We keep being asked to look inside tanks, mine workings and unlit plant halls where nobody wants to send a person and satellite positioning doesn't reach. I'd like us to build a caged inspection quadcopter that maps and films in there, about 50 a year. It has to fly level through an access hatch 600 mm wide and 400 mm high. Ready to fly it should weigh 1.9 kg, and it should hover for 12 minutes with everything switched on, drawing about 580 W.

Pilots will hit things. It should take a wall at 1 m/s, a flat drop of 100 mm, and a 20 N push down on top of the cage, with no damage and nothing touching the blades. The camera must look anywhere from straight up to straight down, and we need at least 2,500 lumens ahead. The air is dry and up to 35 °C. The pilot must be able to stop the rotors even when the mapping computer has hung.

Some things are fixed. Crews already own 22.2 V, 6 Ah packs: 67 x 114 x 42 mm, 525 g, XT60 plug. They must swap them without tools. The laser scanner is 65 x 65 x 60 mm and 265 g, with four M3 holes on 36 x 48 mm, and it needs a clear view all round. Our mapping software runs on an 85 x 56 mm single-board computer. I'd like each craft to cost us under 4,500 euros with everything bought in, and at 50 a year I can't write off much up-front spending. We have a general workshop with milling, turning, sheet metal, welding and routing, and the usual suppliers outside for castings, mouldings, composites, printing in plastic and metal, extrusions, circuit boards and coatings.

---

**What the hatch and the pack allow**

The pack holds 22.2 V x 6 Ah = 133 Wh. Twelve minutes at 580 W takes 116 Wh, or 87 % of it, so rotor size matters. I estimate a real weight of 2.15 kg before wires, or 21.1 N. Four 178 mm propellers sweep 0.099 m², which makes the ideal hover power 198 W. If 37 % of the battery's power reaches the air, the rotors draw about 540 W. Scanner, computer, lamps, radio, camera and fan add about 40 W.

Six-inch propellers would raise the rotor power by a sixth, to about 630 W, and empty the pack in 12 minutes. Eight-inch ones move each motor and each bumper out by 12.7 mm, which makes the craft 582 mm wide and leaves 9 mm a side in the hatch. I stay with seven inches.

The motors stand at ±140 and ±113 mm, 360 mm apart on the diagonal. At hover each gives about 100 W at 10,500 rpm, or 0.09 N m. The 2808-class outrunner I choose is rated at 0.15 N m lasting and 0.25 N m peak, so twice the weight, at about 0.18 N m, is within its peak.

**A cage that is not a ball**

A free-turning spherical cage rolls nicely off obstacles, but a ball round these rotors is at least 360 + 178 = 538 mm high, and the hatch is 400 mm. So I fix a low dome above and another below a pair of side bumpers. The whole is 531 mm wide and 292 mm high.

Each dome has six straight pultruded carbon rods of 1.8 mm, sprung into nylon sockets and glued. Curved tubes would need moulds. The tightest bow has a radius of about 130 mm, so the strain is 0.9 / 130 = 0.7 %, against the 1.5 % the rod bears. A 3 mm rod would already sit at 1.15 % and leave little for a knock. Four nodes, each holding three rods, and four cross clamps tie the rods together. Nodes and clamps close with a 0.8 mm gap, so their screws squeeze the rods and not each other.

The craft lands on the lower dome. The feet on the battery box hang 49 mm higher and touch only when the rods have given way that far.

**Bumpers, struts and arms**

Each bumper has two 1.5 mm phenolic rails, eight hexagonal aluminium posts 35 mm long, and a hollow nylon band between the rails. The band's crest stands 11.5 mm beyond the rails and crushes first, except where a slanting wall meets a lamp. Its inner wall is 8 mm from the blade tips. At 50 sets a year a mould for every band would never pay, so the bands and all the other shaped plastics are laser-sintered PA12. A whole band would be 477 mm long, so I split it at the waist to suit ordinary sintering chambers.

Each arm is a 3.42 mm sheet standing on edge, 21 mm deep at the root and 12 mm at the tip. At the root, as a solid bar, it is (21 / 3.42)² = 38 times stiffer against thrust than the same bar laid flat, and it puts a thin edge into the rotor's wash. Three flat struts, 3.04 mm thick, run from each arm to the lower rail and brace it sideways.

Carbon laminate would be lighter for both. I take 7075-T6: it costs much less per sheet, and an overloaded arm bends where laminate snaps. The laser cuts the outlines, then the holes are drilled in a jig, the arms are tapped and the parts anodised. The centre plates, motor plates and rails are routed phenolic laminate, which is cheap and light and insulates under the electronics.

The arms stand between two 2 mm centre plates, located by tabs and drawn tight by M2 screws in their edges. The 21 mm between the plates also takes the speed controller and flight controller, which stack to 18 mm on their grommets. Sawn pieces of aluminium angle join arm, motor plate and struts.

**Scanner in front, battery below**

The scanner needs the roof, so the battery can't go there: a 42 mm pack behind the dome would block far more of the view aft than the canopy does. It hangs in a box under the frame and slides out to the rear. Its centre is 31 mm behind the middle, and 525 g x 31 mm offsets most of the scanner's 265 g x 73 mm; the computer at the back makes up much of the rest.

The scanner leans forward by 20° to bring the floor ahead into view. Its bracket is tied to both centre plates and ends in the camera's fork. Two thin crossed hoops guard the dome.

A micro servo is to tilt the camera by 90° either way. The 9 g camera and its 1 g lamp, with their centre about 4 mm off the axis, need under 0.001 N m; the servo gives 0.05 N m lasting, so the leads' drag is no worry.

The front lamps light only what is ahead, and by them alone the camera would see little straight up or down in the dark. So it carries a small lamp of its own, 0.5 W and 70 lm, glued to its face round the lens and fed from the camera's leads. That puts about 70 / π = 22 lux on a wall 1 m away. The lamp's board stands out 3.5 mm above and below the camera, which leaves about 4.3 cm² bare; in moving air at 30 W/m²K its 0.33 W of heat warms it by about 26 K. While the rotors stand, at about 10 W/m²K, it would be 77 K, less what the camera carries off, and nothing dims this lamp. It needs a switch, which isn't in the model yet. How long it may burn on the ground is to be tested.

**Lamps that use the rotor's air**

Two 10 W lamps of 1,400 lm sit in pockets in the front bands. Head-on, a band's crest meets the wall 5 mm before the lamp holder's rim. Each gives off about 6.5 W of heat into a finned sink with about 74 cm² of surface behind its mounting face. With rotor air at about 30 W/m²K the rise is 29 K, so the sink reaches 64 °C in 35 °C air, below the 70 °C at which its driver dims. In still air that would not hold, so the lamps run at a quarter while the rotors stand.

**Wiring and the stop**

The XT60 plug feeds the speed controller directly; hover takes 580 / 22.2 = 26 A of its 60 A. Radio, camera with its lamp, servo and fan run from the flight controller's own converters, and the radio has its own serial lead to it. The stop switch therefore needs neither the computer nor the power board. That board fuses the payload and makes 5 V for the computer and 12 V for the scanner.

Motor wires run on top of the arms. Lamp leads follow the front arms and struts into the bands. The camera's leads have a loop that pays out over the tilt, and the antenna leads have slack for lifting the canopy.

**Building and opening it**

The lower plate comes first, with its pillars and controllers, then the four arms with their motors and struts, the upper plate, the boards, the nose with scanner and camera, the battery box and the canopy. The bumpers go on next: lower rails, bands on their pegs, posts dropped into the bands' sleeves, upper rails with their warning labels. Lamps, propellers and cage follow. To reach the electronics, twelve screws free the upper dome as one piece, and then the dome guard and the canopy can come off. A battery change means pulling a plug, opening a hook-and-loop strap and drawing the pack out by its ribbon.

**Check against the brief**

- Hatch, 600 x 400 mm: met, 531 x 292 mm over everything.
- Mass, 1.9 kg: missed. I add up 2.15 kg before wires. The aluminium arms and struts and the lamp sinks are part of the reason; carbon laminate would win some back at a price. Of at least 250 g too many, arms and struts would give back 187 x (1 - 1.55 / 2.8) = 83 g: will the buyer take a heavier craft?
- 12 minutes and 580 W: to be tested. Both rest on the assumed 37 %, and the weight of the wires comes on top.
- Wall at 1 m/s: to be tested. The energy is 1.1 J, and I estimate that the frame stays elastic to about 2 J head-on. Beyond about 1.4 m/s the aluminium bends. How far the bumper gives way towards the blade tips, 8 mm off, has to be worked out.
- Flat drop of 100 mm: to be tested. 2.1 J should squeeze the cage by about 30 mm of the 49, with the rods' mid-span over 100 mm below the blades. The force peaks at 2 x 2.1 / 0.03 = 140 N or more; the stress in rods and sockets must be worked out first.
- 20 N on the cage: to be tested. I expect 6 to 8 mm at a node, but up to 42 mm in a rod's free span, and the sockets' feet work at about 33 MPa of the nylon's 42. The side rods cross about 90 mm above the blades, so these stay clear.
- 2,500 lm: 2,800 lm by the lamps' rating; holding it in 35 °C air is to be tested.
- Camera range: ±90° not shown. The servo's 180° leave no travel to spare, and its horn fits in steps of 360 / 20 = 18°, so one end may fall 9° short: it needs a servo with 198° or more. Straight up and straight down, a clamp of the cage stands in the picture, and must move aside.
- Camera's light straight up and down: to be tested. 22 lux at 1 m should give a picture, but the lit clamp may dazzle the camera, and lamp and camera warm each other, most of all on the ground while the rotors stand.
- Stop with a hung computer: met by the wiring.
- Flight without satellites: to be tested; in the dark the flow sensor may need a lamp below.
- 35 °C under the canopy: not shown; the electronics' heat must be set against the fan's 6 m³/h.
- Existing pack, scanner and computer: they fit, the pack's 67 x 42 mm in 68.6 x 47 mm. Pack change without tools: met; the pull is to be tested.
- Scanner's clear view all round: missed. The hoops' feet hide about 21° in all, the cage's rods cross the view, and with the 20° lean the canopy's roof hides what lies level behind. The scanner must stand higher and more upright, and give up the nearest floor ahead; how far is to be worked out. Can the buyer's mapping fill the gaps of hoops and rods as the craft turns?
- 50 a year: met, with no moulds.
- 4,500 euros: not costed, and to be priced before release. Sintering, routed phenolic, aluminium sheet and straight rods serve it.

Weak spots that stay open: at a front corner, a slanting wall meets the lamp holder's rim before the band, so the band must stand out further there. An upward blow at a bumper's edge bends the frame at about 120 N, far less than a level one; if a 1 m/s knock can reach that, the struts must be stronger.

The gaps between the rods are wide enough for a thin bar or a loose cable, and for a hand. A net fine enough to stop a bar would stand in the scanner's view all round, so a label on the bumper beside each rotor and the first page of the pilots' manual carry a warning: fly clear of bars and cables, and keep hands away until the rotors stand. The warning stops nothing by itself: a bar or a cable can still reach a blade. Will the buyer fly with that, or have a net and lose some of the scanner's view?

The scanner's place is open too, and the model that follows doesn't have the new one yet. Next:

1. Settle the scanner's place; it holds up release.
2. Get the buyer's three answers, also before release.

design.py (build123d, millimetres) builds the pieces and their assembly, and ends with product, the parts list, where each made piece names the folder of its shop programs. Its other words: bodies: what moves as one, the first standing still; joins: how the copies of a body hold; joints: a tree, each at 0 in the pose drawn; cables: drawn only; order: each copy with the way it comes from, and how far; show: about six seconds of the product at work; yearly: how many are made in a year; spec: the ratings, loads, sizes and flows of such a product; drives: what moves each axis; tools: tool points with their payload; balances: it walks, flies, swims or balances. Part 1 of 3:

FILE: design.py
"""Caged inspection quadcopter. +x is its right, +y its nose; heights count from the underside of the lower rails."""
import functools
import math

from build123d import *


# Holes
M2_CLEAR, M25_CLEAR, M3_CLEAR = 2.4, 2.9, 3.4
INSERT_D, INSERT_L = 4, 4  # brass heat-set insert M3
PILOT_D = 1.7  # for a 2.2 mm thread-forming screw
LEAD_IN = 0.3
PRINT_PLAY = 0.3  # sintered nylon holds 0.25
RELIEF_R = 1.1  # inside corners of routed plates
PEG_D, PEG_L, PEG_R = 2, 1.4, 4.3  # pegs beside the posts clock the sockets and place the bands
PEG_HOLE = PEG_D + PRINT_PLAY

# Rotors: front right, rear right, rear left, front left
CORNERS = [(1, 1), (1, -1), (-1, -1), (-1, 1)]
MOTOR_X, MOTOR_Y = 140, 113
MOTOR_D, MOTOR_H, MOTOR_CIRCLE = 33, 22, 19  # outrunner with four M3 on a 19 mm bolt circle
MOTOR_HOLES = MOTOR_CIRCLE / math.sqrt(2)
STATOR_D, STATOR_Z, STATOR_H = 28, 7, 8  # twelve teeth inside fourteen magnets
BEARING_Z = (2.5, 13.5)  # two bearings 4 x 9 x 4
SHAFT_L = 15
PROP_D, PROP_PITCH, PROP_HUB_D, PROP_HUB_H = 177.8, 102, 15, 7  # 7 x 4 inch
BLADE = [(4, 8), (18, 14), (32, 19), (46, 20), (60, 18), (74, 14), (PROP_D / 2, 6)]  # radius and chord of a blade

PLATE_T, FLOOR_Z, PILLAR_L = 2, -19, 21  # arms and pillars stand on the floor, which is the lower plate's top
ARM_TOP = FLOOR_Z + PILLAR_L
KEEL_Z, DECK_Z = FLOOR_Z - PLATE_T, ARM_TOP + PLATE_T
ARM_ANGLE, ARM_T = 30, 3.42
ARM_ROOT, ARM_KNEE, ARM_TIP, ARM_TIP_Z = -145, -108, 16, -10  # along the arm, from the motor
ROOT_TABS, ROOT_TAB_L = (-141, -118), 6
ROOT_SCREWS, ROOT_THREAD, ROOT_DRILLED = (-133.5, -125.5), 5, 6.5  # M2 in both edges of an arm draw the plates on to it
MOTOR_TABS, MOTOR_TAB_L = (-10.5, 10.5), 5
TAB_PLAY = 0.2
CHORD, TRUSS_BASE = 3.5, 23
TRUSS = [(-86, -1), (-68, 1), (-54, -1)]  # middle of each opening, and the way it points
MOTOR_PLATE_D, MOTOR_PLATE_T = 35, 3
MOTOR_Z = ARM_TOP + MOTOR_PLATE_T
CLEAT_LEG, CLEAT_T, CLEAT_BOLT_Z = 11.112, 2, -6.5  # 7/16 inch aluminium angle
STRUT_T, STRUT_W, STRUT_X, STRUT_Y, STRUT_BOLTS = 3.04, 6, -36, 9.7, 10
CLEATS = {  # place along the arm, length, bevel of the ends, pitch of the cross bolts; pitch, reach and size of the holes in the shelf
    "motor": (0, 21, 20, 6, MOTOR_HOLES, MOTOR_HOLES / 2, M3_CLEAR),
    "strut": (STRUT_X, 17, 0, 10, STRUT_BOLTS, STRUT_Y, M2_CLEAR),
}
POST_D, POST_THREAD, SLEEVE_D = 5, 8.5, 7.4
LOWER_EDGE = [(42, -96.5, 7), (48.5, -62, 60), (41, -3, 90), (48.5, 64, 60), (40, 104.5, 7)]  # corners of the right half: x, y, radius
UPPER_EDGE = [(41, -91, 5), (47, -54, 12), (33, -24, 15), (33, 24, 15), (47, 52, 12), (44, 74.5, 5)]

# Bumpers
RAIL_R, RAIL_W, RAIL_T, WAIST_R = 105.5, 17, 1.5, 500
WAIST_X = MOTOR_X + math.sqrt((RAIL_R + WAIST_R) ** 2 - MOTOR_Y ** 2)  # centre of the waist's arc
WAIST_ANGLE = math.degrees(math.asin(MOTOR_Y / (RAIL_R + WAIST_R)))
POST_L, WAIST_POST_Y, BAND_SLEEVE_D = 35, 41, 8
POST_ANGLES = {"tip": 23, "side": 64, "end": 110}  # about the motor
BUMPER_H = POST_L + 2 * RAIL_T
TIE_HOLE_Y = (-72, 0, 72)
BAND_BULGE, BAND_SLOPE, BAND_WALL, BAND_END_ANGLE = 11.5, 12.5, 0.85, 40
BAND_BLEND, BAND_HOLES, BAND_HOLE_D, BAND_HOLE_PITCH, BAND_HOLE_OUT = 5, 22, 8, 15, 13.5
BAND_WEBS = (0, 6, 12, 17)  # after so many openings
LEAD_HOLE_ANGLE, LEAD_HOLE_Z, LEAD_HOLE_D = 104, 5.5, 5  # the lamp's leads enter the band
WARNING = (12, 40, 0.2)  # label on the upper rail beside each rotor

# Cage
ROD_D, ROD_DENSITY = 1.8, 1.55e-3  # straight pultruded carbon rod, sprung into its sockets
ROD_SEAT = ROD_D + PRINT_PLAY
GRIP_GAP = 0.8  # stays open between the halves of a node or clamp, so that the screws squeeze the rods
SOCKET_D, SOCKET_T, SOCKET_ROOT, SOCKET_L, SOCKET_DEPTH = 11, 5, (4, 0, 2.5), 19.5, 12
SOCKET_RISES = {"flat": 42, "steep": 53}
DOMES = {  # sockets: their kind, and their heading from the cross axis; nodes and clamps: reach, height over the sockets, and lean
    "upper": {"end": ("flat", 50), "side": ("steep", 60), "waist": ("steep", 10), "node": (126, 106, 29), "clamp": (114, 105, 37)},
    "lower": {"end": ("flat", 42), "side": ("flat", 41), "waist": ("steep", 15), "node": (125, 101, 27), "clamp": (118, 98, 34)},
}
SOCKET_POSTS = ("end", "side", "waist")
NODE_ROD_R, NODE_RIM, NODE_CUT = {"upper": 13, "lower": 11}, 3, 18.5  # from the node's middle to its rods, on to its sides; to its cut corners
NODE_GRIP = {"upper": 52, "lower": 32}  # a rod lies straight for so far
NODE_STEP, NODE_UNDER, NODE_COVER_T = 2.1, 4.3, 2
NODE_TOP = NODE_STEP + ROD_D / 2 - GRIP_GAP
NODE_RODS = {"side": (180, -1), "inner": (-60, 0), "outer": (60, 1)}  # the side of the node on which each rod lies, and its level
NODE_SCREWS = {"upper": [(-5, 0), (11, 0)], "lower": [(0, 0)]}
CLAMP_L, CLAMP_W, CLAMP_T, CLAMP_SCREW = 28, 6.5, 3.8, 4.6

# Canopy: y, half width, height of the shoulder, half width of the roof, height of the roof
CANOPY = [(-93, 46, 28, 26, 42), (-77, 49, 29, 27, 46), (-61, 50, 30, 28, 50), (-45, 49, 30, 27, 52), (-29, 46, 29, 25, 53),
          (-13, 44, 27, 23, 53), (3, 44, 27, 23, 54), (19, 45, 29, 25, 55), (35, 47, 33, 29, 57), (51, 50, 35, 32, 56),
          (67, 50, 33, 33, 50), (83, 48, 27, 33, 41), (101, 44, 18, 32, 30)]
CANOPY_WALL, CANOPY_BLEND, CANOPY_EDGE, SKIRT_Z = 1.3, 16, 6, -22
TAIL_Y, NOSE_Y = CANOPY[0][0] - CANOPY_EDGE, CANOPY[-1][0] + CANOPY_EDGE
SIDE_SCREW = (46.5, 35, -8)  # under the head
BLOCK_FACE, BLOCK_X, BLOCK_PEG = 44.3, 40, 5  # blocks that take the side screws
ANTENNA = (45, 0, -11)
SMA_HOLES = 12.2  # two-hole SMA flange
WINDOW = Plane((0, -70, 45.5), (1, 0, 0), (0, -math.sin(math.radians(14)), math.cos(math.radians(14))))
WINDOW_EDGE, WINDOW_T = [(14, -20, 5), (18.5, 20, 4)], 1.5
XT60_Z, XT60_HOLES = -4.5, 25  # XT60E panel socket

# Scanner and camera
SCANNER = Pos(0, 67, 11) * Rot(-20, 0, 0)  # middle of its foot
SCANNER_W, SCANNER_HOLES, DOME_Z, DOME_R = 65, (36, 48), 38, 22
M12_L, M12_Z = 9, 9  # its socket for supply and network, M12 x 1
M12_MOUTH = Pos(0, -SCANNER_W / 2 - M12_L, M12_Z) * Rot(90, 0, 0)
M12_PLUG_L, M12_LEG_L, M12_LEG = 22, 26, Pos(0, 0, 15.5) * Rot(0, 0, -45) * Rot(0, 90, 0)  # angled plug, its leg down and to the right
GUARD_Z, GUARD_R, GUARD_T, GUARD_SCREWS = 36, 31.5, 2.5, [(28, 0), (0, -28), (-28, 0)]
NECK_WAY = 2 * DOME_R + 4  # in the canopy and the guard: the scanner sways in it in a knock
SEAT_T, NOSE_SCREWS = 2.5, [(x, y) for x in (26, -26) for y in (82, 96)]
LEG_X, LEG_W = 22, 8  # the nose bracket's legs
LUG_R, LUG_T = 4, 3  # the nose bracket's lugs lie on the upper plate, under the front pillars' screws
TILT_Y, TILT_Z, TILT_RANGE = 123, -12, 90  # the camera's tilt axis
CAMERA_W, CAMERA_SCREW_Y, CRADLE_X, HUB_X, PIN_D = 19, 7, 11.5, 14, 3
CHEEK_X, CHEEK_T, SERVO_CHEEK_X, SERVO_TAB_X, SERVO_OFFSET, SERVO_HOLES = 14.5, 3, 18, 23, 5, 25
SPLINE_D, SPLINE_TEETH, HORN_H, HORN_WEB, HORN_T, HORN_ARM = 3.9, 20, 3.8, 1.3, 1.5, 11.5  # micro servo spline and its horn
HORN_SEAT = 2  # of the cradle's hub under the centre screw's head
CAMERA_LAMP = (18, 26, 1)  # board on the camera's face, round the lens
SENSOR_Y, SENSOR_HOLES = 85, 26  # range and flow sensor
FAN_Y, FAN_W, FAN_H, FAN_HOLES, FAN_BORE = 61, 30, 7, 24, 27  # blows up at the scanner's foot, and on aft over radio and computer

# Battery
BOX_Y, BOX_POST_X, BOX_POST_Y, BOX_H, BOX_WALL = -15, 38, 59, 47, 1  # the posts stand about the box's middle
BELLY_T = 1
BELLY_Z = KEEL_Z - BOX_H - BELLY_T
BATTERY, BATTERY_REAR = (67, 114, 42), -88
PAD, PADS = (8, 20, 6), [(16.5, 0), (-16.5, 0), (10, -44), (-10, -44)]  # squeezed by 1 mm
STRAP_Z, STRAP_W, STRAP_T = 18, 12, 1.5
BAR_D, BAR_Y = 3, 10 - BOX_POST_Y  # the strap's bars in the box's sides
RIBBON_W, RIBBON_T, RIBBON_BOND, RIBBON_TAB = 10, 0.5, 40, 25
FOOT_W, FOOT_L, FOOT_T, FOOT_H, FOOT_OUT, FOOT_SEAT = 26, 32, 6, 18, 5.5, 3.5

# Boards
STACK_HOLES, GROMMET_H, BOARD_T = 30.5, 7, 1.6
COMPUTER_Y, COMPUTER_HOLES = -55.5, (49, 58)  # Raspberry Pi hole pattern
POWER_BOARD, LOW_STANDOFF, HIGH_STANDOFF, STUD_L = (56, 65), 8, 12, 5
POWER_Z = DECK_Z + LOW_STANDOFF
COMPUTER_Z = POWER_Z + BOARD_T + HIGH_STANDOFF
RADIO_Y, RADIO_HOLES, RADIO_LUG = 20, 25.5, 7
JST = {"XH": (2.5, 2.45, 7, 11.5, 6.1), "PH": (2, 1.95, 6, 7.6, 4.8)}  # side entry: pitch, margin at each end, depth of the shroud, depth, height
HARNESS = {"Supply plug": ("XH", 4), "Lamp plug": ("XH", 3), "Computer plug": ("XH", 2),
           "Service plug": ("PH", 4), "Dimmer plug": ("PH", 3), "Scanner supply plug": ("PH", 2)}  # each circuit has a housing of its own
PORTS = {  # sockets on the power board: their kind, the mouth's middle, and the way it faces
    "supply": ("Supply plug", -28, 14, 180), "right lamp": ("Lamp plug", 28, -3, 0), "left lamp": ("Lamp plug", -28, -3, 180),
    "computer": ("Computer plug", -28, -17, 180), "service": ("Service plug", 28, -17, 0),
    "dimmer": ("Dimmer plug", 12, 32.5, 90), "scanner": ("Scanner supply plug", 28, 16, 0),
}
JACKS = {  # on the computer, y outward: the mouth, the plug's nose and head, and how far an angled head is offset
    "RJ45": (Pos(-18, 54, 8), (11.7, 13, 8), (13, 12, 10), 0),
    "USB-A": (Pos(18, 54, 11.5), (12, 9, 4.5), (17, 5.5, 7), 1),
    "USB-C": (Pos(29, -21.3, 3.2) * Rot(0, 0, -90), (8.3, 6.5, 2.5), (16, 7, 6), 2.5),
}
JACK_GRIP = 0.06  # of the springs in a jack

# Lamps: they look straight ahead, from pockets in the front bands; a band's crest crushes by 5 mm before a wall meets the holder's rim
LAMP_SHIFT, LAMP_Z, LAMP_FACE, LAMP_RIM = 11, 17, 18.5, 25.5  # from the side post: inward, up, and ahead to the heat sink's seat and the holder's rim
LAMP_W, LAMP_H, LAMP_HOLES, LAMP_BOARD_T, LAMP_LEAD_Z = 46, 24, 40, 1.2, -6.5
SINK_T, FINS, FIN_L, FIN_T, FIN_PITCH, SINK_LEAD_D, SINK_SCREW_D = 1.5, 9, 14, 1, 4, 4, 2.6
HOLDER_T, POCKET_BACK, POCKET_LEDGE, POCKET_LEAD_X = 2.5, 1.3, 1, 8.5
POCKET_VENTS = (54, 57, 60, 69, 72, 75, 78, 81)  # about the motor
HOLDER_HALF = LAMP_W / 2 + PRINT_PLAY + HOLDER_T
DRIVER_Y, DRIVER = 150, (11, 30, 7)  # under the front struts

UP = (Align.CENTER, Align.CENTER, Align.MIN)
DOWN = (Align.CENTER, Align.CENTER, Align.MAX)
FLIP = Rot(180, 0, 0)


# ---------------------------------------------------------------- layout

def polar(radius, angle):
    return Vector(radius, 0, 0).rotate(Axis.Z, angle)


def square(width, length=None, y=0):
    """Four points of a hole pattern."""
    return [(sx * width / 2, y + sy * (length or width) / 2) for sx, sy in CORNERS]


def heading(angle, sx, sy):
    """An angle of the front right quarter, mirrored into another."""
    return sy * angle if sx > 0 else 180 - sy * angle


def arm_place(sx, sy):
    return Pos(sx * MOTOR_X, sy * MOTOR_Y) * Rot(0, 0, heading(ARM_ANGLE, sx, sy))


def arm_underside(x):
    return FLOOR_Z + (ARM_TIP_Z - FLOOR_Z) * max(x - ARM_KNEE, 0) / (ARM_TIP - ARM_KNEE)


def waist_point(y):
    return Vector(WAIST_X - math.sqrt(WAIST_R ** 2 - y ** 2), y)


def post_point(kind, sx=1, sy=1):
    p = waist_point(WAIST_POST_Y) if kind == "waist" else Vector(MOTOR_X, MOTOR_Y) + polar(RAIL_R, POST_ANGLES[kind])
    return Vector(sx * p.X, sy * p.Y)


def post_place(kind, sx=1, sy=1):
    return Pos(post_point(kind, sx, sy)) * Rot(0, 0, heading(POST_ANGLES.get(kind, 0), sx, sy))


def spot(place, *point):
    return (place * Pos(*point)).position


def socket_place(dome, post, sx, sy):
    return Pos(post_point(post, sx, sy)) * Rot(0, 0, 180 + heading(DOMES[dome][post][1], sx, sy))


def peg_place(dome, post, sy=1, way=1):
    """A socket's peg on the right bumper, or the place opposite it."""
    return socket_place(dome, post, 1, sy) * Pos(way * PEG_R, 0)


def socket_mouth(kind):
    """z runs out along the rod."""
    return Pos(SOCKET_ROOT) * Rot(0, 90 - SOCKET_RISES[kind], 0) * Pos(0, 0, SOCKET_L)


def node_place(dome):
    reach, height, lean = DOMES[dome]["node"]
    return Pos(reach, 0, height) * Rot(0, lean, 0)


def clamp_place(dome):
    reach, height, lean = DOMES[dome]["clamp"]
    return Pos(0, -reach, height) * Rot(lean, 0, 0) * Rot(0, 0, 45)


ARMS = [arm_place(*corner) for corner in CORNERS]
PILLARS = [(x, y) for x in (36, -36) for y in (69, -86)]
FRONT_PILLARS, REAR_PILLARS = PILLARS[0::2], PILLARS[1::2]
ROOT_HOLES = [arm * Pos(x, 0) for arm in ARMS for x in ROOT_SCREWS]
FAN_SCREWS = square(FAN_HOLES, y=FAN_Y)[0::2]
BOX_POSTS = square(2 * BOX_POST_X, 2 * BOX_POST_Y, BOX_Y)
BLOCKS = square(2 * BLOCK_X, 2 * SIDE_SCREW[1])
CLEAT_BOLTS = [x + side * pitch / 2 for x, _, _, pitch, *_ in CLEATS.values() for side in (1, -1)]
SIDE_SCREWS = [Pos(0, sy * SIDE_SCREW[1], SIDE_SCREW[2]) * Rot(0, sx * 90, 0) for sx, sy in CORNERS]
ANTENNAS = [Pos(sx * ANTENNA[0], *ANTENNA[1:]) * Rot(0, sx * 90, 0) for sx in (1, -1)]
XT60_BACK = TAIL_Y + CANOPY_WALL + 3  # behind the socket's flange
TAIL_SCREWS = [(x, TAIL_Y + 9) for x in (19, -19)]
LAMPS = [Pos(post_point("side", sx)) * Rot(0, 0, 90) for sx in (1, -1)]


def rod_runs(dome, kind):
    """The straight runs of a rod, in its sockets, clamp and node: (from, to) in their order."""
    def in_socket(post, sx, sy):
        mouth = socket_place(dome, post, sx, sy) * socket_mouth(DOMES[dome][post][0])
        return spot(mouth, 0, 0, 0.5 - SOCKET_DEPTH), mouth.position

    side, level = NODE_RODS[kind]
    edge, reach = node_place(dome) * Rot(0, 0, side), NODE_GRIP[dome] / 2
    in_node = tuple(spot(edge, NODE_ROD_R[dome], way * reach, level * NODE_STEP) for way in (-1, 1))
    if kind == "side":
        return [in_socket("side", 1, 1), in_node, in_socket("side", 1, -1)[::-1]]
    if kind == "inner":
        in_clamp = tuple(spot(clamp_place(dome), way * CLAMP_L / 2, 0, -ROD_D / 2) for way in (-1, 1))
        return [in_socket("end", -1, -1), in_clamp, in_node, in_socket("waist", 1, 1)[::-1]]
    in_clamp = tuple(spot(Rot(0, 0, 180) * clamp_place(dome), 0, way * CLAMP_L / 2, ROD_D / 2) for way in (-1, 1))
    return [in_socket("end", -1, 1), in_clamp, in_node[::-1], in_socket("waist", 1, -1)[::-1]]


@functools.cache
def rod_line(dome, kind):
    """A rod's centre line: two bows lead from one run to the next."""
    runs = rod_runs(dome, kind)
    with BuildLine(mode=Mode.PRIVATE) as line:
        Line(*runs[0])
        for (before, start), (end, after) in zip(runs, runs[1:]):
            out, into, gap = (start - before).normalized(), (after - end).normalized(), end - start
            along, spread = gap.dot(out + into), 2 * (1 - out.dot(into))
            leg = (math.sqrt(along ** 2 + spread * gap.dot(gap)) - along) / spread
            knee = (start + out * leg + end - into * leg) / 2
            bow = TangentArc(start, knee, tangent=out)
            TangentArc(knee, end, tangent=bow % 1)
            Line(end, after)
    return line.wire()


# ---------------------------------------------------------------- sketches

def rounded(corners):
    """A polygon of (x, y, radius)."""
    with BuildSketch(mode=Mode.PRIVATE) as sketch:
        with BuildLine():
            Polyline([corner[:2] for corner in corners], close=True)
        make_face()
        for x, y, radius in corners:
            if radius:
                fillet(sketch.vertices().sort_by_distance((x, y, 0))[0], radius)
    face = sketch.face()
    return face if face.normal_at().Z > 0 else -face


def both_sides(half):
    return rounded(half + [(-x, y, radius) for x, y, radius in half[::-1]])


def tab_slot(length):
    """A slot for an arm's tab, with a relief at each corner."""
    with BuildSketch(mode=Mode.PRIVATE) as sketch:
        Rectangle(length + TAB_PLAY, ARM_T + TAB_PLAY)
        with GridLocations(length - 1.3, ARM_T - 1.3, 2, 2):
            Circle(RELIEF_R)
    return sketch.sketch


def xt_outline(width, height):
    """The keyed section of XT30 and XT60 plugs."""
    w, h, key = width / 2, height / 2, height / 3
    return rounded([(-w, -h, 0.5), (w - key, -h, 0), (w, key - h, 0), (w, h - key, 0), (w - key, h, 0), (-w, h, 0.5)])


def block(x, y, z, mode=Mode.ADD):
    """A box between the given bounds, in the part that is being built."""
    with Locations((sum(x) / 2, sum(y) / 2, sum(z) / 2)):
        Box(abs(x[1] - x[0]), abs(y[1] - y[0]), abs(z[1] - z[0]), mode=mode)


def rounds(places, diameter, z0, z1, mode=Mode.ADD):
    """A cylinder along the z of each place, in the part that is being built."""
    with Locations(*places):
        with Locations((0, 0, z0)):
            Cylinder(diameter / 2, z1 - z0, align=UP, mode=mode)


def holes(places, diameter, z0, z1):
    rounds(places, diameter, z0, z1, Mode.SUBTRACT)


def lead_ins(places, diameter):
    """A chamfer at the mouth of a bore that runs along the z of each place."""
    with Locations(*places):
        Cone(diameter / 2 + LEAD_IN, diameter / 2 - LEAD_IN, 2 * LEAD_IN, align=UP, mode=Mode.SUBTRACT)


def bores(places, diameter, depth):
    holes(places, diameter, 0, depth)
    lead_ins(places, diameter)


def pegs(places, z):
    """Pegs that hang from a face at z, with a lead-in."""
    rounds(places, PEG_D, z - PEG_L + LEAD_IN, z)
    with Locations(*places):
        with Locations((0, 0, z - PEG_L)):
            Cone(PEG_D / 2 - LEAD_IN, PEG_D / 2, LEAD_IN, align=UP)


ORIGIN = [(0, 0)]
ALONG_X, ALONG_Y = Rot(0, 90, 0), Rot(-90, 0, 0)


# ---------------------------------------------------------------- plates

def make_lower_plate():
    outline, slot = both_sides(LOWER_EDGE), tab_slot(ROOT_TAB_L)
    with BuildPart() as plate:
        with BuildSketch():
            add(outline)
            with Locations(*[arm * Pos(x, 0) for arm in ARMS for x in ROOT_TABS]):
                add(slot, mode=Mode.SUBTRACT)
            with Locations((0, SENSOR_Y)):  # the range and flow sensor looks down through it
                SlotOverall(19, 9, mode=Mode.SUBTRACT)
            with Locations((0, -70)):  # lightening and cooling air
                RectangleRounded(48, 20, 5, mode=Mode.SUBTRACT)
            with Locations((0, FAN_Y)):  # the fan's inlet
                Circle(FAN_BORE / 2 - 0.5, mode=Mode.SUBTRACT)
            with Locations((28, 0), (-28, 0)):
                RectangleRounded(10, 44, 4, mode=Mode.SUBTRACT)
            with Locations((43, 10.5), (-43, 10.5)):  # way for the service leads and the antennas' nuts
                RectangleRounded(9, 31, 2, mode=Mode.SUBTRACT)
            RectangleRounded(20, 20, 5, mode=Mode.SUBTRACT)
        extrude(amount=PLATE_T)
        holes(PILLARS + BOX_POSTS + BLOCKS + TAIL_SCREWS + NOSE_SCREWS + FAN_SCREWS + square(STACK_HOLES), M3_CLEAR, 0, PLATE_T)
        block_pegs = [(x, y - math.copysign(BLOCK_PEG, y)) for x, y in BLOCKS]
        holes(ROOT_HOLES + block_pegs + [(side * SENSOR_HOLES / 2, SENSOR_Y) for side in (1, -1)], M2_CLEAR, 0, PLATE_T)
    return plate.part


def make_upper_plate():
    # Closes the frame over the arms' tabs and carries the boards
    outline, slot = both_sides(UPPER_EDGE), tab_slot(ROOT_TAB_L)
    with BuildPart() as plate:
        with BuildSketch():
            add(outline)
            with Locations(*[arm * Pos(x, 0) for arm in ARMS for x in ROOT_TABS]):
                add(slot, mode=Mode.SUBTRACT)
            with Locations((0, -9)):
                RectangleRounded(52, 22, 5, mode=Mode.SUBTRACT)
            with Locations((0, -72)):
                RectangleRounded(36, 22, 5, mode=Mode.SUBTRACT)
            with Locations((0, -41)):
                RectangleRounded(20, 24, 5, mode=Mode.SUBTRACT)
            with Locations((0, FAN_Y - 2)):  # the fan blows through it
                RectangleRounded(28, 22, 8, mode=Mode.SUBTRACT)
        extrude(amount=PLATE_T)
        holes(PILLARS, M3_CLEAR, 0, PLATE_T)
        holes(square(*COMPUTER_HOLES, COMPUTER_Y), M25_CLEAR, 0, PLATE_T)
        holes(ROOT_HOLES + square(RADIO_HOLES, y=RADIO_Y), M2_CLEAR, 0, PLATE_T)
    return plate.part


def root_threads():
    """The mouths of the tapped holes in an arm's edges, z inward."""
    return [Pos(x, y, ARM_T / 2) * Rot(turn, 0, 0) for y, turn in ((ARM_TOP, 90), (FLOOR_Z, -90)) for x in ROOT_SCREWS]


def make_arm():
    """A truss that stands on edge; drawn flat, with its y for the height."""
    outline = rounded([(ARM_ROOT, FLOOR_Z, 0), (ARM_KNEE, FLOOR_Z, 0), (ARM_TIP, ARM_TIP_Z, 4), (ARM_TIP, ARM_TOP, 0), (ARM_ROOT, ARM_TOP, 0)])
    top, half, openings = ARM_TOP - CHORD, TRUSS_BASE / 2, []
    for x, way in TRUSS:
        left, right = x - half, min(x + half, STRUT_X - 8)
        if way > 0:
            corners = [(left, arm_underside(left) + CHORD), (right - 3, arm_underside(right - 3) + CHORD), (x - 1, top)]
        else:
            corners = [(x, arm_underside(x) + CHORD - 0.5), (right, top), (left + 1, top)]
        openings.append(rounded([(*corner, 1.2) for corner in corners]))
    tabs = [(x, z, ROOT_TAB_L, PLATE_T) for x in ROOT_TABS for z in (ARM_TOP, FLOOR_Z)] + [(x, ARM_TOP, MOTOR_TAB_L, MOTOR_PLATE_T) for x in MOTOR_TABS]
    with BuildPart() as arm:
        with BuildSketch():
            add(outline)
            for x, z, length, through in tabs:
                with Locations((x, z)):
                    RectangleRounded(length, 2 * (through - 0.2), 0.5)  # the rounded corners lead into the slot
            add(openings, mode=Mode.SUBTRACT)
            with Locations((-14, -5.5)):
                SlotOverall(9, 4.5, mode=Mode.SUBTRACT)
            with Locations((10.5, -5)):
                SlotOverall(6, 3.5, mode=Mode.SUBTRACT)
        extrude(amount=ARM_T)
        holes([(-23.5, CLEAT_BOLT_Z)], M3_CLEAR, 0, ARM_T)
        holes([(x, CLEAT_BOLT_Z) for x in CLEAT_BOLTS], M2_CLEAR, 0, ARM_T)
        holes(root_threads(), 1.6, 0, ROOT_DRILLED)
        holes(root_threads(), 2, 0, ROOT_THREAD)
    return arm.part


def make_motor_plate():
    slot = tab_slot(MOTOR_TAB_L)
    with BuildPart() as plate:
        with BuildSketch():
            Circle(MOTOR_PLATE_D / 2)
            Circle(4, mode=Mode.SUBTRACT)  # room for the shaft's end
            with Locations(*[(x, 0) for x in MOTOR_TABS]):
                add(slot, mode=Mode.SUBTRACT)
        extrude(amount=MOTOR_PLATE_T)
        holes(square(MOTOR_HOLES), M3_CLEAR, 0, MOTOR_PLATE_T)
    return plate.part


def make_tip_strut():
    """From two of the motor's screws to the foot of the post beyond the arm's tip."""
    eye, root = spot(ARMS[0].inverse(), post_point("tip")), Vector(0, -MOTOR_HOLES / 2 - 1)  # the root clears the cleat's flange
    with BuildPart() as part:
        with BuildSketch() as sketch:
            with Locations(root):
                SlotCenterToCenter(MOTOR_HOLES, 7.6)
            with Locations(eye):
                Circle(5)
            plain = [Vector(v) for v in sketch.vertices()]
            with Locations(Pos((root + eye) / 2) * Rot(0, 0, math.degrees(math.atan2((eye - root).Y, (eye - root).X)))):
                Rectangle((eye - root).length, STRUT_W)
            necks = [v for v in sketch.vertices() if all((Vector(v) - p).length > 0.01 for p in plain)]
            fillet(necks, 5)
        extrude(amount=STRUT_T)
        holes(square(MOTOR_HOLES)[1:3], M3_CLEAR, 0, STRUT_T)
        holes([eye], M3_CLEAR, 0, STRUT_T)
    return part.part


def flared_strut(post, side):
    """A flat strut that widens to two screws on a cleat beside the front right arm."""
    eye, root = spot(ARMS[0].inverse(), post_point(post)), Vector(STRUT_X, side * STRUT_Y)
    along = (eye - root).normalized()
    across = along.rotate(Axis.Z, -90 * side)
    corners = []
    for way in (1, -1):
        edge = [(root + Vector(way * 10, -side * 4), 2), (root + Vector(way * 10, side * 3), 3),
                (root + along * 22 + across * way * STRUT_W / 2, 20), (eye - along * 11 + across * way * STRUT_W / 2, 6),
                (eye - along * 4.5 + across * way * SOCKET_D / 2, 5), (eye + (along + across * way) * SOCKET_D / 2, 5)]
        corners += [(p.X, p.Y, radius) for p, radius in edge[::way]]
    outline = rounded(corners)
    with BuildPart() as part:
        extrude(outline, STRUT_T)
        holes([root + Vector(way * STRUT_BOLTS / 2, 0) for way in (1, -1)], M2_CLEAR, 0, STRUT_T)
        holes([eye], M3_CLEAR, 0, STRUT_T)
        holes([ARMS[0].inverse() * peg_place("lower", post)], PEG_HOLE, 0, STRUT_T)
    return part.part


def make_end_strut():
    return flared_strut("end", 1)


def make_waist_strut():
    return flared_strut("waist", -1)


def make_rail():
    motor = Vector(MOTOR_X, MOTOR_Y)
    blend, end = motor + polar(RAIL_R, -WAIST_ANGLE), post_point("end")
    with BuildPart() as rail:
        with BuildSketch():
            with BuildLine():
                ThreePointArc(post_point("end", 1, -1), post_point("tip", 1, -1), (blend.X, -blend.Y))
                ThreePointArc((blend.X, -blend.Y), waist_point(0), blend)
                ThreePointArc(blend, post_point("tip"), end)
                offset(amount=RAIL_W / 2)
            make_face()
        extrude(amount=RAIL_T)
        holes([post_point(kind, 1, sy) for kind in ("waist", *POST_ANGLES) for sy in (1, -1)], M3_CLEAR, 0, RAIL_T)
        holes([waist_point(y) for y in TIE_HOLE_Y], M3_CLEAR, 0, RAIL_T)
        for sy in (1, -1):
            holes([peg_place("upper", post, sy) for post in SOCKET_POSTS] + [peg_place("lower", "side", sy, -1)], PEG_HOLE, 0, RAIL_T)
    return rail.part


def make_belly_plate():
    with BuildPart() as plate:
        with BuildSketch() as sketch:
            Rectangle(2 * BOX_POST_X + BOX_WALL, 2 * BOX_POST_Y)
            with Locations((0, BOX_POST_Y), (0, -BOX_POST_Y)):
                SlotCenterToCenter(2 * BOX_POST_X, 7.4)
            fillet([v for v in sketch.vertices() if abs(abs(v.X) - BOX_POST_X - BOX_WALL / 2) < 0.01], 2)
        extrude(amount=BELLY_T)
        holes(square(2 * BOX_POST_X, 2 * BOX_POST_Y), M3_CLEAR, 0, BELLY_T)
    return plate.part


def make_power_board():
    # Fuses each branch of the payload, and makes 5 V for the computer and 12 V for the scanner
    with BuildPart() as board:
        with BuildSketch():
            RectangleRounded(*POWER_BOARD, 3)
        extrude(amount=BOARD_T)
        holes(square(*COMPUTER_HOLES), 2.7, 0, BOARD_T)
    return board.part


def make_window():
    outline = both_sides(WINDOW_EDGE)
    with BuildPart() as window:
        extrude(outline, WINDOW_T)
    return window.part


def make_battery_pad():
    # Soft foam with a slick facing, about 25 kPa as squeezed, steadies the battery on the belly plate
    with BuildPart() as pad:
        with BuildSketch():
            RectangleRounded(*PAD[:2], 2)
        extrude(amount=PAD[2])
    return pad.part


# ---------------------------------------------------------------- turned posts

def tapped_post(length, hexagon=False):
    """Round or hexagon bar, chamfered and tapped M3 from both ends."""
    face, flank = POST_D / 2 - LEAD_IN, 1
    with BuildPart() as part:
        with BuildSketch():
            RegularPolygon(POST_D / 2, 6, major_radius=False) if hexagon else Circle(POST_D / 2)
        extrude(amount=length)
        with BuildSketch(Plane.XZ):
            Polygon((0, 0), (face, 0), (face + flank, flank), (face + flank, length - flank), (face, length), (0, length), align=None)
        revolve(axis=Axis.Z, mode=Mode.INTERSECT)
        ends = [Pos(0, 0, 0), Pos(0, 0, length) * FLIP]
        holes(ends, 2.5, 0, POST_THREAD + 2)
        holes(ends, 3, 0, POST_THREAD)
    return part.part


def make_bumper_post():
    # The band's sleeve keeps its hexagon from turning
    return tapped_post(POST_L, hexagon=True)


def make_frame_pillar():
    return tapped_post(PILLAR_L)


def make_battery_post():
    return tapped_post(BOX_H)


# ---------------------------------------------------------------- cleats and bumpers

def cleat_holes(kind):
    """Mouth and size of the two holes through the shelf and the two through the flange, z inward."""
    *_, bolts, pitch, reach, hole_d = CLEATS[kind]
    return [hole for side in (1, -1) for hole in ((Pos(side * pitch / 2, reach - ARM_T / 2), hole_d),
                                                  (Pos(side * bolts / 2, 0, ARM_TOP - CLEAT_BOLT_Z) * ALONG_Y, M2_CLEAR))]


def cleat(kind):
    """An angle on the arm's side; drawn on its shelf, with its heel on the x axis."""
    _, length, bevel, *_ = CLEATS[kind]
    side = both_sides([(length / 2, 0, 0), (length / 2 - CLEAT_LEG * math.tan(math.radians(bevel)), CLEAT_LEG, 0)])
    with BuildPart() as part:
        extrude(Plane.XZ * side, -CLEAT_LEG)
        block((-length, length), (CLEAT_T, CLEAT_LEG), (CLEAT_T, CLEAT_LEG), Mode.SUBTRACT)
        for mouth, diameter in cleat_holes(kind):
            holes([mouth], diameter, 0, CLEAT_T)
    return part.part


def make_motor_cleat():
    return cleat("motor")


def make_strut_cleat():
    return cleat("strut")


def band_section(inset=0.0):
    """Across the band: x outward from the rail's centre line, y up."""
    half, low, high = RAIL_W / 2, RAIL_T, RAIL_T + POST_L - PRINT_PLAY
    lip, crest, slope = half - 1.36 * inset, half + BAND_BULGE - inset, BAND_SLOPE + 0.39 * inset
    return rounded([(inset - half, low, 0), (lip, low, 0), (crest, low + slope, BAND_BLEND - inset),
                    (crest, high - slope, BAND_BLEND - inset), (lip, high, 0), (inset - half, high, 0)])


def band_station(run):
    """The place on the rail's centre line, x outward, that lies so far from the waist along the row of openings."""
    out = BAND_HOLE_OUT
    angle = math.degrees(run / (WAIST_R - out))
    if angle <= WAIST_ANGLE:
        return Pos(WAIST_X, 0) * Rot(0, 0, -angle) * Pos(-WAIST_R, 0)
    return Pos(MOTOR_X, MOTOR_Y) * Rot(0, 0, (angle - WAIST_ANGLE) * (WAIST_R - out) / (RAIL_R + out) - WAIST_ANGLE) * Pos(RAIL_R, 0)


def band_body(inset=0.0):
    """The band's outer body, or what lies so far inside it; its bulge runs out at the last post."""
    section = Rot(0, 0, -WAIST_ANGLE - ARM_ANGLE) * Pos(RAIL_R, 0) * Rot(90, 0, 0) * band_section(inset)
    run_out = Rot(0, 0, POST_ANGLES["end"] - ARM_ANGLE) * Pos(RAIL_R + RAIL_W / 2 + 0.2, 0) * Rot(0, 0, -BAND_END_ANGLE)
    with BuildPart(mode=Mode.PRIVATE) as body:
        revolve(section, Axis.Z, POST_ANGLES["end"] + WAIST_ANGLE)
        revolve(section, Axis(spot(ARMS[0].inverse(), WAIST_X, 0), (0, 0, 1)), WAIST_ANGLE - 0.02)
        with Locations(run_out):
            block((-RAIL_W, 2 * BAND_BULGE), (-inset, RAIL_W), (0, BUMPER_H), Mode.SUBTRACT)
    return body.part


def lamp_pocket(grown):
    """The room of the lamp's holder in the band, ahead of a back wall with a ledge along each rail; or that room grown by its walls."""
    half = HOLDER_HALF + PRINT_PLAY + grown
    with BuildPart(mode=Mode.PRIVATE) as pocket:
        with Locations(ARMS[0].inverse() * LAMPS[0] * Pos(0, LAMP_SHIFT)):
            block((-2 * RAIL_W, 2 * LAMP_RIM), (-half, half), (0, BUMPER_H))
        holes(ORIGIN, 2 * (RAIL_R + POCKET_BACK - grown) - RAIL_W, 0, BUMPER_H)
        if not grown:
            for z in (0, BUMPER_H - PRINT_PLAY - RAIL_T - POCKET_LEDGE):
                holes(ORIGIN, 2 * RAIL_R + RAIL_W - 4, z, z + RAIL_T + POCKET_LEDGE)
    return pocket.part


@functools.cache
def band(lamp):
    # Half a bumper's crush band, about its motor with x along the arm; hollow, with webs and post sleeves
    home, upright = ARMS[0].inverse(), Rot(90, 0, 0)
    whole, room, web = band_body(), band_body(BAND_WALL), band_section(BAND_WALL / 2)
    low, high = RAIL_T, RAIL_T + POST_L - PRINT_PLAY
    posts = [home * post_place(kind) for kind in ("waist", *POST_ANGLES)]
    feet = [home * peg_place("upper", post) for post in ("waist", "end")]
    taken = range(15, 20) if lamp else ()  # the openings and the web that give way to the lamp
    walls, pocket = whole & lamp_pocket(BAND_WALL), lamp_pocket(0)
    with BuildPart() as part:
        add(whole)
        add(room, mode=Mode.SUBTRACT)
        with Locations(posts[-1]):
            block((-RAIL_W / 2, RAIL_W / 2), (0, BAND_WALL), (low, high))
        with BuildSketch(posts[-1] * Pos(0, 0, low)):  # round nose about the last post
            Circle(RAIL_W / 2)
            Circle(RAIL_W / 2 - BAND_WALL, mode=Mode.SUBTRACT)
            with Locations((0, BAND_WALL / 2)):
                Rectangle(2 * RAIL_W, RAIL_W, align=(Align.CENTER, Align.MAX), mode=Mode.SUBTRACT)
        extrude(amount=high - low)
        for k in BAND_WEBS:
            if k not in taken:
                extrude(home * band_station(max(k * BAND_HOLE_PITCH, 0.5)) * upright * web, -BAND_WALL)
        if lamp:  # the rotor draws air over the lamp's fins and through the vents; the leads run inside the band
            add(walls)
            add(pocket, mode=Mode.SUBTRACT)
            with BuildSketch(*[Rot(0, 0, angle - ARM_ANGLE) * Pos(RAIL_R - RAIL_W / 2, 0, LAMP_Z) * ALONG_X for angle in POCKET_VENTS]):
                SlotOverall(LAMP_H - 2, 3)
            extrude(amount=1.5 * POCKET_BACK, both=True, mode=Mode.SUBTRACT)
            holes([Rot(0, 0, LEAD_HOLE_ANGLE - ARM_ANGLE) * Pos(RAIL_R, 0, LEAD_HOLE_Z) * ALONG_X], LEAD_HOLE_D, -RAIL_W, -4)
            holes([home * LAMPS[0] * Pos(POCKET_LEAD_X, LAMP_SHIFT + HOLDER_HALF, LAMP_Z + LAMP_LEAD_Z) * ALONG_Y], LEAD_HOLE_D + 1, 0, 2)
        rounds(posts, BAND_SLEEVE_D, low, high)
        with Locations(*posts[:-1]):
            block((BAND_WALL / 2 - RAIL_W / 2, 0), (-0.5, 0.5), (low, high))
        rounds(feet, 2 * PEG_D, low, low + 2)
        pegs(feet, low)
        with BuildSketch(*posts):
            RegularPolygon((POST_D + PRINT_PLAY) / 2, 6, major_radius=False)
        extrude(amount=BUMPER_H, mode=Mode.SUBTRACT)
        lead_ins([place * Pos(0, 0, high) * FLIP for place in posts], POST_D + 0.6)
        holes([home * band_station((k + 0.5) * BAND_HOLE_PITCH) * Pos(BAND_HOLE_OUT, 0) for k in range(BAND_HOLES) if k not in taken], BAND_HOLE_D, 0, BUMPER_H)
    return part.part


def make_band_a():
    """Rear left."""
    return band(lamp=False)


def make_band_b():
    """Rear right."""
    other = make_band_a()
    with BuildPart() as part:
        add(other)
        mirror(about=Plane.XZ, mode=Mode.REPLACE)
    return part.part


def make_right_lamp_band():
    return band(lamp=True)


def make_left_lamp_band():
    other = make_right_lamp_band()
    with BuildPart() as part:
        add(other)
        mirror(about=Plane.XZ, mode=Mode.REPLACE)
    return part.part


@functools.cache
def make_right_lamp_holder():
    """Its rim stands ahead of the lenses, its cheeks lead a knock into both rails' edges, and its tongue lies above the side post's lower socket."""
    home, eye, toe = LAMPS[0].inverse(), 7, LAMP_RIM - 3.5
    outer, inner, room = LAMP_SHIFT - HOLDER_HALF, LAMP_SHIFT + HOLDER_HALF, LAMP_H / 2 + PRINT_PLAY
    tongue = rounded([(-eye, -eye, 6), (-1, outer, 2), (10, outer, 0), (9, -6, 3), (15, 15, 20), (toe, inner - 4, 3), (toe, inner, 0),
                      (15, inner, 2), (8, eye, 4), (-eye, eye, 6)])
    cheek = rounded([(0, -STRUT_T, 0), (toe, -STRUT_T, 0), (LAMP_RIM, LAMP_Z - room - HOLDER_T, 0), (LAMP_RIM, LAMP_Z + room + HOLDER_T, 0),
                     (toe, BUMPER_H, 3), (0, BUMPER_H, 0)])
    with BuildPart() as holder:
        for y in (outer, inner - HOLDER_T):
            extrude(Plane.XZ.offset(-y) * cheek, -HOLDER_T)
        holes([home * ARMS[0]], 2 * RAIL_R + RAIL_W + PRINT_PLAY, -STRUT_T, BUMPER_H)
        for side in (1, -1):
            block((LAMP_FACE + SINK_T, LAMP_RIM), (outer, inner), (LAMP_Z + side * room, LAMP_Z + side * (room + HOLDER_T)))
            for front, width in ((LAMP_FACE, HOLDER_HALF - LAMP_HOLES / 2 + 2.8), (toe, HOLDER_T)):  # a screw boss, and its tie to the cheek
                block((LAMP_FACE - 9, front), (LAMP_SHIFT + side * (HOLDER_HALF - width), LAMP_SHIFT + side * HOLDER_HALF), (LAMP_Z - 3, LAMP_Z + 3))
        extrude(tongue, -STRUT_T)
        holes(ORIGIN, M3_CLEAR, -STRUT_T, 0)
        holes([home * peg_place("lower", "side")], PEG_HOLE, -STRUT_T, 0)
        holes([Pos(LAMP_FACE, LAMP_SHIFT + side * LAMP_HOLES / 2, LAMP_Z) * ALONG_X for side in (1, -1)], PILOT_D, -9, 0)
    return holder.part


def make_left_lamp_holder():
    other = make_right_lamp_holder()
    with BuildPart() as holder:
        add(other)
        mirror(about=Plane.XZ, mode=Mode.REPLACE)
    return holder.part


def sink_section():
    """The lamp's finned profile: x forward from the holder's face."""
    points = [(0, -LAMP_W / 2), (SINK_T, -LAMP_W / 2), (SINK_T, LAMP_W / 2), (0, LAMP_W / 2)]
    for y in (((FINS - 1) / 2 - k) * FIN_PITCH for k in range(FINS)):
        points += [(0, y + FIN_T / 2), (-FIN_L, y + FIN_T / 2), (-FIN_L, y - FIN_T / 2), (0, y - FIN_T / 2)]
    return points


def make_lamp_heat_sink():
    with BuildPart() as sink:
        with BuildSketch():
            Polygon(sink_section(), align=None)
        extrude(amount=LAMP_H / 2, both=True)
        for z, diameter in ((0, SINK_SCREW_D), (LAMP_LEAD_Z, SINK_LEAD_D)):
            holes([Pos(0, side * LAMP_HOLES / 2, z) * ALONG_X for side in (1, -1)], diameter, 0, SINK_T)
    return sink.part


# ---------------------------------------------------------------- cage

def make_socket(kind):
    mouth = socket_mouth(kind)
    knee = spot(mouth, 0, 0, -3)
    web = rounded([(3, 0, 0), (9, 0, 0), (knee.X + 2.5, 2, 0.8), (knee.X + 0.5, knee.Z, 0), (3, 1.2, 0)])
    with BuildPart() as socket:
        Cylinder(SOCKET_D / 2, SOCKET_T, align=UP)
        extrude(Plane.XZ * web, 1.2, both=True)
        with Locations(mouth):
            Cone(2.9, 2.2, SOCKET_L, align=DOWN)
        bores([mouth * FLIP], ROD_SEAT, SOCKET_DEPTH)
        holes(ORIGIN, M3_CLEAR, 0, SOCKET_T)
        holes(ORIGIN, 6.4, SOCKET_T, 12)
        pegs([(PEG_R, 0)], 0)
    return socket.part


def make_socket_spacer():
    """Brings the rear side sockets level with those that lie on struts."""
    with BuildPart() as spacer:
        Cylinder(SOCKET_D / 2, STRUT_T, align=UP)
        holes(ORIGIN, M3_CLEAR, 0, STRUT_T)
        with BuildSketch():  # a notch for the socket's peg
            SlotCenterPoint((PEG_R + 1, 0), (PEG_R, 0), PEG_HOLE)
        extrude(amount=STRUT_T, mode=Mode.SUBTRACT)
        pegs([(-PEG_R, 0)], 0)
    return spacer.part


def make_rod(dome, kind):
    """As sprung: its tightest bow strains it by 0.7 %, and it bears 1.5 %."""
    path, (start, mouth) = rod_line(dome, kind), rod_runs(dome, kind)[0]
    with BuildPart() as rod:
        with BuildSketch(Plane(start, z_dir=mouth - start)):
            Circle(ROD_D / 2)
        sweep(path=path)
    return rod.part


def node_outline(dome):
    with BuildSketch(mode=Mode.PRIVATE) as sketch:
        RegularPolygon(2 * (NODE_ROD_R[dome] + NODE_RIM), 3)
        if dome == "lower":
            RegularPolygon(2 * NODE_CUT, 3, rotation=60, mode=Mode.INTERSECT)
        fillet(sketch.vertices(), 1 if dome == "upper" else 2)
    return sketch.sketch


def make_node(dome):
    # Three rods cross in grooves of three depths
    outline, r = node_outline(dome), NODE_ROD_R[dome]
    with BuildPart() as node:
        extrude(Pos(0, 0, -NODE_UNDER) * outline, NODE_UNDER + NODE_TOP)
        with BuildSketch(Plane.XY.offset(NODE_TOP)):
            RegularPolygon(2 * (r - 2.3), 3)
            with Locations(*NODE_SCREWS[dome]):
                Circle(2.8, mode=Mode.SUBTRACT)
        extrude(amount=1.3 - NODE_UNDER - NODE_TOP, mode=Mode.SUBTRACT)
        half = ROD_SEAT / 2
        for side, level in NODE_RODS.values():
            with Locations(Rot(0, 0, side)):
                block((r - half, r + half), (-3 * r, 3 * r), (level * NODE_STEP - ROD_D / 2, NODE_TOP), Mode.SUBTRACT)
        holes(NODE_SCREWS[dome], M2_CLEAR, -NODE_UNDER, NODE_TOP)
    return node.part


def make_node_cover(dome):
    """Its ribs press the two deeper rods into their grooves, and its face the third."""
    outline, r, face = node_outline(dome), NODE_ROD_R[dome], NODE_STEP + ROD_D / 2
    with BuildPart() as cover:
        extrude(Pos(0, 0, face) * outline, NODE_COVER_T)
        for side, level in (NODE_RODS["side"], NODE_RODS["inner"]):
            with Locations(Rot(0, 0, side)):
                block((r - 0.8, r + 0.8), (-12, 12), (level * NODE_STEP + ROD_D / 2, face))
        if dome == "lower":  # a raised rim round the screw's head
            with BuildSketch(Plane.XY.offset(face + NODE_COVER_T)):
                RegularPolygon(r + 2.5, 3, rotation=60)
                RegularPolygon(r - 1.5, 3, rotation=60, mode=Mode.SUBTRACT)
            extrude(amount=1.5)
        holes(NODE_SCREWS[dome], M2_CLEAR, face, face + NODE_COVER_T)
    return cover.part


def make_clamp_half():
    """Two of these, crossed, squeeze two rods on to each other."""
    with BuildPart() as half:
        with BuildSketch(Plane.XY.offset(-CLAMP_T)):
            RectangleRounded(CLAMP_L, CLAMP_W, 1.5)
            SlotCenterToCenter(2 * math.sqrt(2) * CLAMP_SCREW, 7, rotation=45)
        extrude(amount=CLAMP_T - GRIP_GAP / 2)
        block((-CLAMP_L, CLAMP_L), (-ROD_SEAT / 2, ROD_SEAT / 2), (-ROD_D, 0), Mode.SUBTRACT)
        holes([(side * CLAMP_SCREW, side * CLAMP_SCREW) for side in (1, -1)], M2_CLEAR, -CLAMP_T, 0)
    return half.part


# ---------------------------------------------------------------- body

def canopy_section(row, y, inset):
    _, half, shoulder, roof_half, roof = row
    rise = 1.2 if y > 60 else 1  # the nose slopes
    return Plane.XZ.offset(-y) * both_sides([(half - inset, SKIRT_Z - 5, 0), (half - inset, shoulder - 0.4 * rise * inset, CANOPY_BLEND - inset),
                                             (roof_half - 0.4 * inset, roof - rise * inset, CANOPY_BLEND - inset)])


@functools.cache
def canopy_body(inset=0.0):
    """The canopy's outer body, or what lies so far inside it: a loft through the rows, and a rounded cap at each end."""
    trunk = [canopy_section(row, row[0], inset) for row in CANOPY]
    edge = CANOPY_EDGE - inset
    caps = [[canopy_section(row, row[0] + way * edge * math.sin(math.radians(angle)), CANOPY_EDGE - edge * math.cos(math.radians(angle)))
             for angle in (0, 30, 60, 88)] for row, way in ((CANOPY[0], -1), (CANOPY[-1], 1))]
    with BuildPart(mode=Mode.PRIVATE) as body:
        for sections in (trunk, *caps):
            loft(sections)
    return body.part

def make_canopy():
    outer, inner = canopy_body(), canopy_body(CANOPY_WALL)
    pane = both_sides(WINDOW_EDGE)
    frame, seat, light = (offset(pane, amount) for amount in (2, PRINT_PLAY, -2))
    scoop = Plane((0, 36, 57), (1, 0, 0), (0, -math.sin(math.radians(13)), math.cos(math.radians(13))))
    ramp, ramp_wall = both_sides([(9, -46, 3), (14.5, 2, 3)]), both_sides([(10.3, -47.3, 4), (15.3, -4, 4)])
    plug_way = xt_outline(17, 9.6)
    side_screws = [place * Pos(0, 0, SIDE_SCREW[0]) for place in SIDE_SCREWS]
    with BuildPart(mode=Mode.PRIVATE) as trough:
        extrude(scoop.offset(-CANOPY_WALL) * ramp_wall, 12)
        add(canopy_body(CANOPY_WALL / 2), mode=Mode.INTERSECT)
    with BuildPart() as canopy:
        add(outer)
        split(bisect_by=Plane.XY.offset(SKIRT_Z))
        add(inner, mode=Mode.SUBTRACT)
        # air scoop in the roof
        add(trough.part)
        extrude(scoop * ramp, 12, mode=Mode.SUBTRACT)
        with Locations(scoop):
            block((-6, 6), (-50, -44), (0.6, 4.5), Mode.SUBTRACT)
        # seat of the window
        extrude(WINDOW.offset(-1.2) * frame, 2.2)
        extrude(WINDOW * seat, 6, mode=Mode.SUBTRACT)
        extrude(WINDOW * light, -4, mode=Mode.SUBTRACT)
        # collar round the scanner, open upward so that the canopy lifts off
        rounds([SCANNER], 2 * GUARD_R, GUARD_Z - 9, GUARD_Z)
        holes([SCANNER], 2 * (GUARD_R - CANOPY_WALL), GUARD_Z - 9, GUARD_Z - GUARD_T)
        rounds([SCANNER * Pos(*p) for p in GUARD_SCREWS], 5.6, GUARD_Z - 8, GUARD_Z)
        holes([SCANNER], 2 * GUARD_R + 1, GUARD_Z, GUARD_Z + 10)
        holes([SCANNER], NECK_WAY, GUARD_Z - 8, GUARD_Z)
        holes([spot(SCANNER, 0, 0, DOME_Z)], 2 * DOME_R + 2.2, -28, 0)
        holes([SCANNER * Pos(*p) for p in GUARD_SCREWS], PILOT_D, GUARD_Z - 8, GUARD_Z)
        # vents in the four shoulders
        with BuildSketch(Plane.YZ):
            with Locations(*[(-80 + 4.5 * k, 36.5 + 0.25 * k) for k in range(10)]):
                SlotOverall(7, 2.2, rotation=90)
        extrude(amount=60, both=True, mode=Mode.SUBTRACT)
        with BuildSketch(Plane.XY.offset(15)):
            with Locations(*[(sx * (41.5 - 0.3 * k), 62 + 4.5 * k) for k in range(7) for sx in (1, -1)]):
                SlotOverall(7, 2)
        extrude(amount=45, mode=Mode.SUBTRACT)
        # notches for the arms with their wires, and for the camera's fork
        for arm, (sx, sy) in zip(ARMS, CORNERS):
            with Locations(arm):
                block((-115, -95), (-sx * sy * 5.5, sx * sy * 2.6), (SKIRT_Z - 1, ARM_TOP + 1), Mode.SUBTRACT)
        block((-SERVO_TAB_X - 0.7, CHEEK_X + CHEEK_T + 0.7), (NOSE_Y - 4, NOSE_Y + 1), (SKIRT_Z - 1, TILT_Z + 9), Mode.SUBTRACT)
        # side screws, antenna pads and the battery socket
        rounds(side_screws, 9, BLOCK_FACE - SIDE_SCREW[0], 0.4)
        holes(side_screws, 6.6, 0, 4)
        holes(side_screws, M3_CLEAR, -4, 0)
        with BuildSketch(*ANTENNAS):
            SlotOverall(20, 10)
        extrude(amount=-2.5)
        holes(ANTENNAS, 4.6, -4, 1)
        holes([place * Pos(side * SMA_HOLES / 2, 0) for place in ANTENNAS for side in (1, -1)], M2_CLEAR, -4, 1)
        extrude(Plane.XZ.offset(-TAIL_Y) * Pos(0, XT60_Z) * plug_way, 3, both=True, mode=Mode.SUBTRACT)
        holes([Pos(side * XT60_HOLES / 2, TAIL_Y, XT60_Z) * ALONG_Y for side in (1, -1)], M3_CLEAR, -1, 3)
    return canopy.part


def make_scanner_guard():
    rise = DOME_Z - GUARD_Z
    with BuildPart() as guard:
        for turn in (45, -45):
            with BuildSketch(Rot(0, 0, turn) * Rot(90, 0, 0)):
                with Locations((0, rise)):
                    Circle(GUARD_R - 0.2)
                    Circle(GUARD_R - 3.2, mode=Mode.SUBTRACT)
                Rectangle(3 * GUARD_R, GUARD_R, align=(Align.CENTER, Align.MAX), mode=Mode.SUBTRACT)
            extrude(amount=1.3, both=True)
        rounds(ORIGIN, 9, rise + GUARD_R - 3.8, rise + GUARD_R)
        rounds(ORIGIN, 2 * GUARD_R, 0, GUARD_T)
        holes(ORIGIN, NECK_WAY, 0, GUARD_T)
        holes(GUARD_SCREWS, 2.6, 0, GUARD_T)
    return guard.part


def make_nose_bracket():
    # Leans the scanner forward, ties it to both centre plates, and ends in the camera's fork
    back, front = spot(SCANNER, 0, 12, -1), spot(SCANNER, 0, 30, -1)
    toe = NOSE_Y - 4
    leg = rounded([(back.Y, FLOOR_Z, 0), (toe, FLOOR_Z, 0), (toe, FLOOR_Z + 9, 0), (front.Y, front.Z, 0), (back.Y, back.Z, 0)])
    eye_x, eye_y = FRONT_PILLARS[0]
    lug = [(LEG_X, eye_y - LUG_R, 0), (eye_x + LUG_R, eye_y - LUG_R, LUG_R), (eye_x + LUG_R, eye_y + 2.5, LUG_R), (LEG_X + LEG_W, back.Y, 0), (LEG_X, back.Y, 0)]
    lugs = [rounded([(side * x, y, radius) for x, y, radius in lug]) for side in (1, -1)]
    brow = TILT_Z + CAMERA_SCREW_Y - 2.3  # with the camera tilted up, its right screw comes out over the cheek
    pin_cheek = rounded([(toe - 4, FLOOR_Z, 0), (TILT_Y + 6, FLOOR_Z, 5), (TILT_Y + 6, brow, 5), (toe - 4, brow, 1)])
    middle = TILT_Z + SERVO_OFFSET
    servo_cheek = rounded([(toe - 4, FLOOR_Z, 0), (TILT_Y - 9, FLOOR_Z, 2), (TILT_Y - 4, middle - 16, 3), (TILT_Y + 4, middle - 16, 3), (TILT_Y + 4, middle + 16, 3),
                           (TILT_Y - 8, middle + 16, 4), (TILT_Y - 10, TILT_Z + 5, 3), (toe - 4, TILT_Z + 5, 2)])
    with BuildPart() as bracket:
        with BuildSketch(SCANNER):
            RectangleRounded(60, 60, 3)
            RectangleRounded(40, 34, 6, mode=Mode.SUBTRACT)
        extrude(amount=-SEAT_T)
        for x in (LEG_X, -LEG_X - LEG_W):
            extrude(Plane.YZ.offset(x) * leg, LEG_W)
        for outline in lugs:
            extrude(Pos(0, 0, DECK_Z) * outline, LUG_T)
        holes(FRONT_PILLARS, M3_CLEAR, DECK_Z, DECK_Z + LUG_T)
        block((-LEG_X, LEG_X), (toe - 5, toe), (FLOOR_Z, FLOOR_Z + 4))
        extrude(Plane.YZ.offset(CHEEK_X) * pin_cheek, CHEEK_T)
        extrude(Plane.YZ.offset(-SERVO_TAB_X) * servo_cheek, SERVO_TAB_X - SERVO_CHEEK_X)
        for cheek, side in ((CHEEK_X, 1), (SERVO_CHEEK_X, -1)):  # webs tie the cheeks to the legs
            block((side * cheek, side * LEG_X), (toe - 5, toe), (FLOOR_Z, FLOOR_Z + 9))
        block((-SERVO_TAB_X, -SERVO_CHEEK_X), (TILT_Y - 4.6, TILT_Y + 5), (middle - 10.3, middle + 10.3), Mode.SUBTRACT)  # the servo slides in from ahead
        holes([Pos(-SERVO_TAB_X, TILT_Y, middle + side * SERVO_HOLES / 2) * ALONG_X for side in (1, -1)], PILOT_D, 0, SERVO_TAB_X - SERVO_CHEEK_X)
        bores([Pos(CHEEK_X + CHEEK_T, TILT_Y, TILT_Z) * ALONG_X * FLIP], PIN_D + PRINT_PLAY, CHEEK_T)
        holes([SCANNER * Pos(*p) for p in square(*SCANNER_HOLES)], M3_CLEAR, -SEAT_T, 0)
        bores([(x, y, FLOOR_Z) for x, y in NOSE_SCREWS], INSERT_D, INSERT_L + 1.5)
    return bracket.part


def make_camera_cradle():
    # About the tilt axis: its left hub and a boss behind it are screwed to the servo's horn, and its right hub runs on a pin
    half, room = CAMERA_W / 2, (CAMERA_W + PRINT_PLAY) / 2
    side, boss = rounded([(-11, -half, 2), (10.5, -5, 3), (10.5, 5, 3), (-11, half, 2)]), Pos(0, -HORN_ARM) * ALONG_X
    with BuildPart() as cradle:
        extrude(Plane.YZ * side, CRADLE_X, both=True)
        rounds([ALONG_X], 7, -HUB_X, HUB_X)
        rounds([boss], 5.4, -HUB_X, 7 - HUB_X)
        block((-room, room), (-9, 12), (-half, half), Mode.SUBTRACT)
        holes([ALONG_Y], 7, -12, -8)
        holes([Pos(0, CAMERA_SCREW_Y) * ALONG_X, ALONG_X], M2_CLEAR, -HUB_X, HUB_X)
        holes([ALONG_X], 4.3, HORN_SEAT - HUB_X, 0)
        holes([boss], PILOT_D, -HUB_X, 7 - HUB_X)
        bores([Pos(HUB_X, 0) * ALONG_X * FLIP], PIN_D + PRINT_PLAY, HUB_X - room)
    return cradle.part
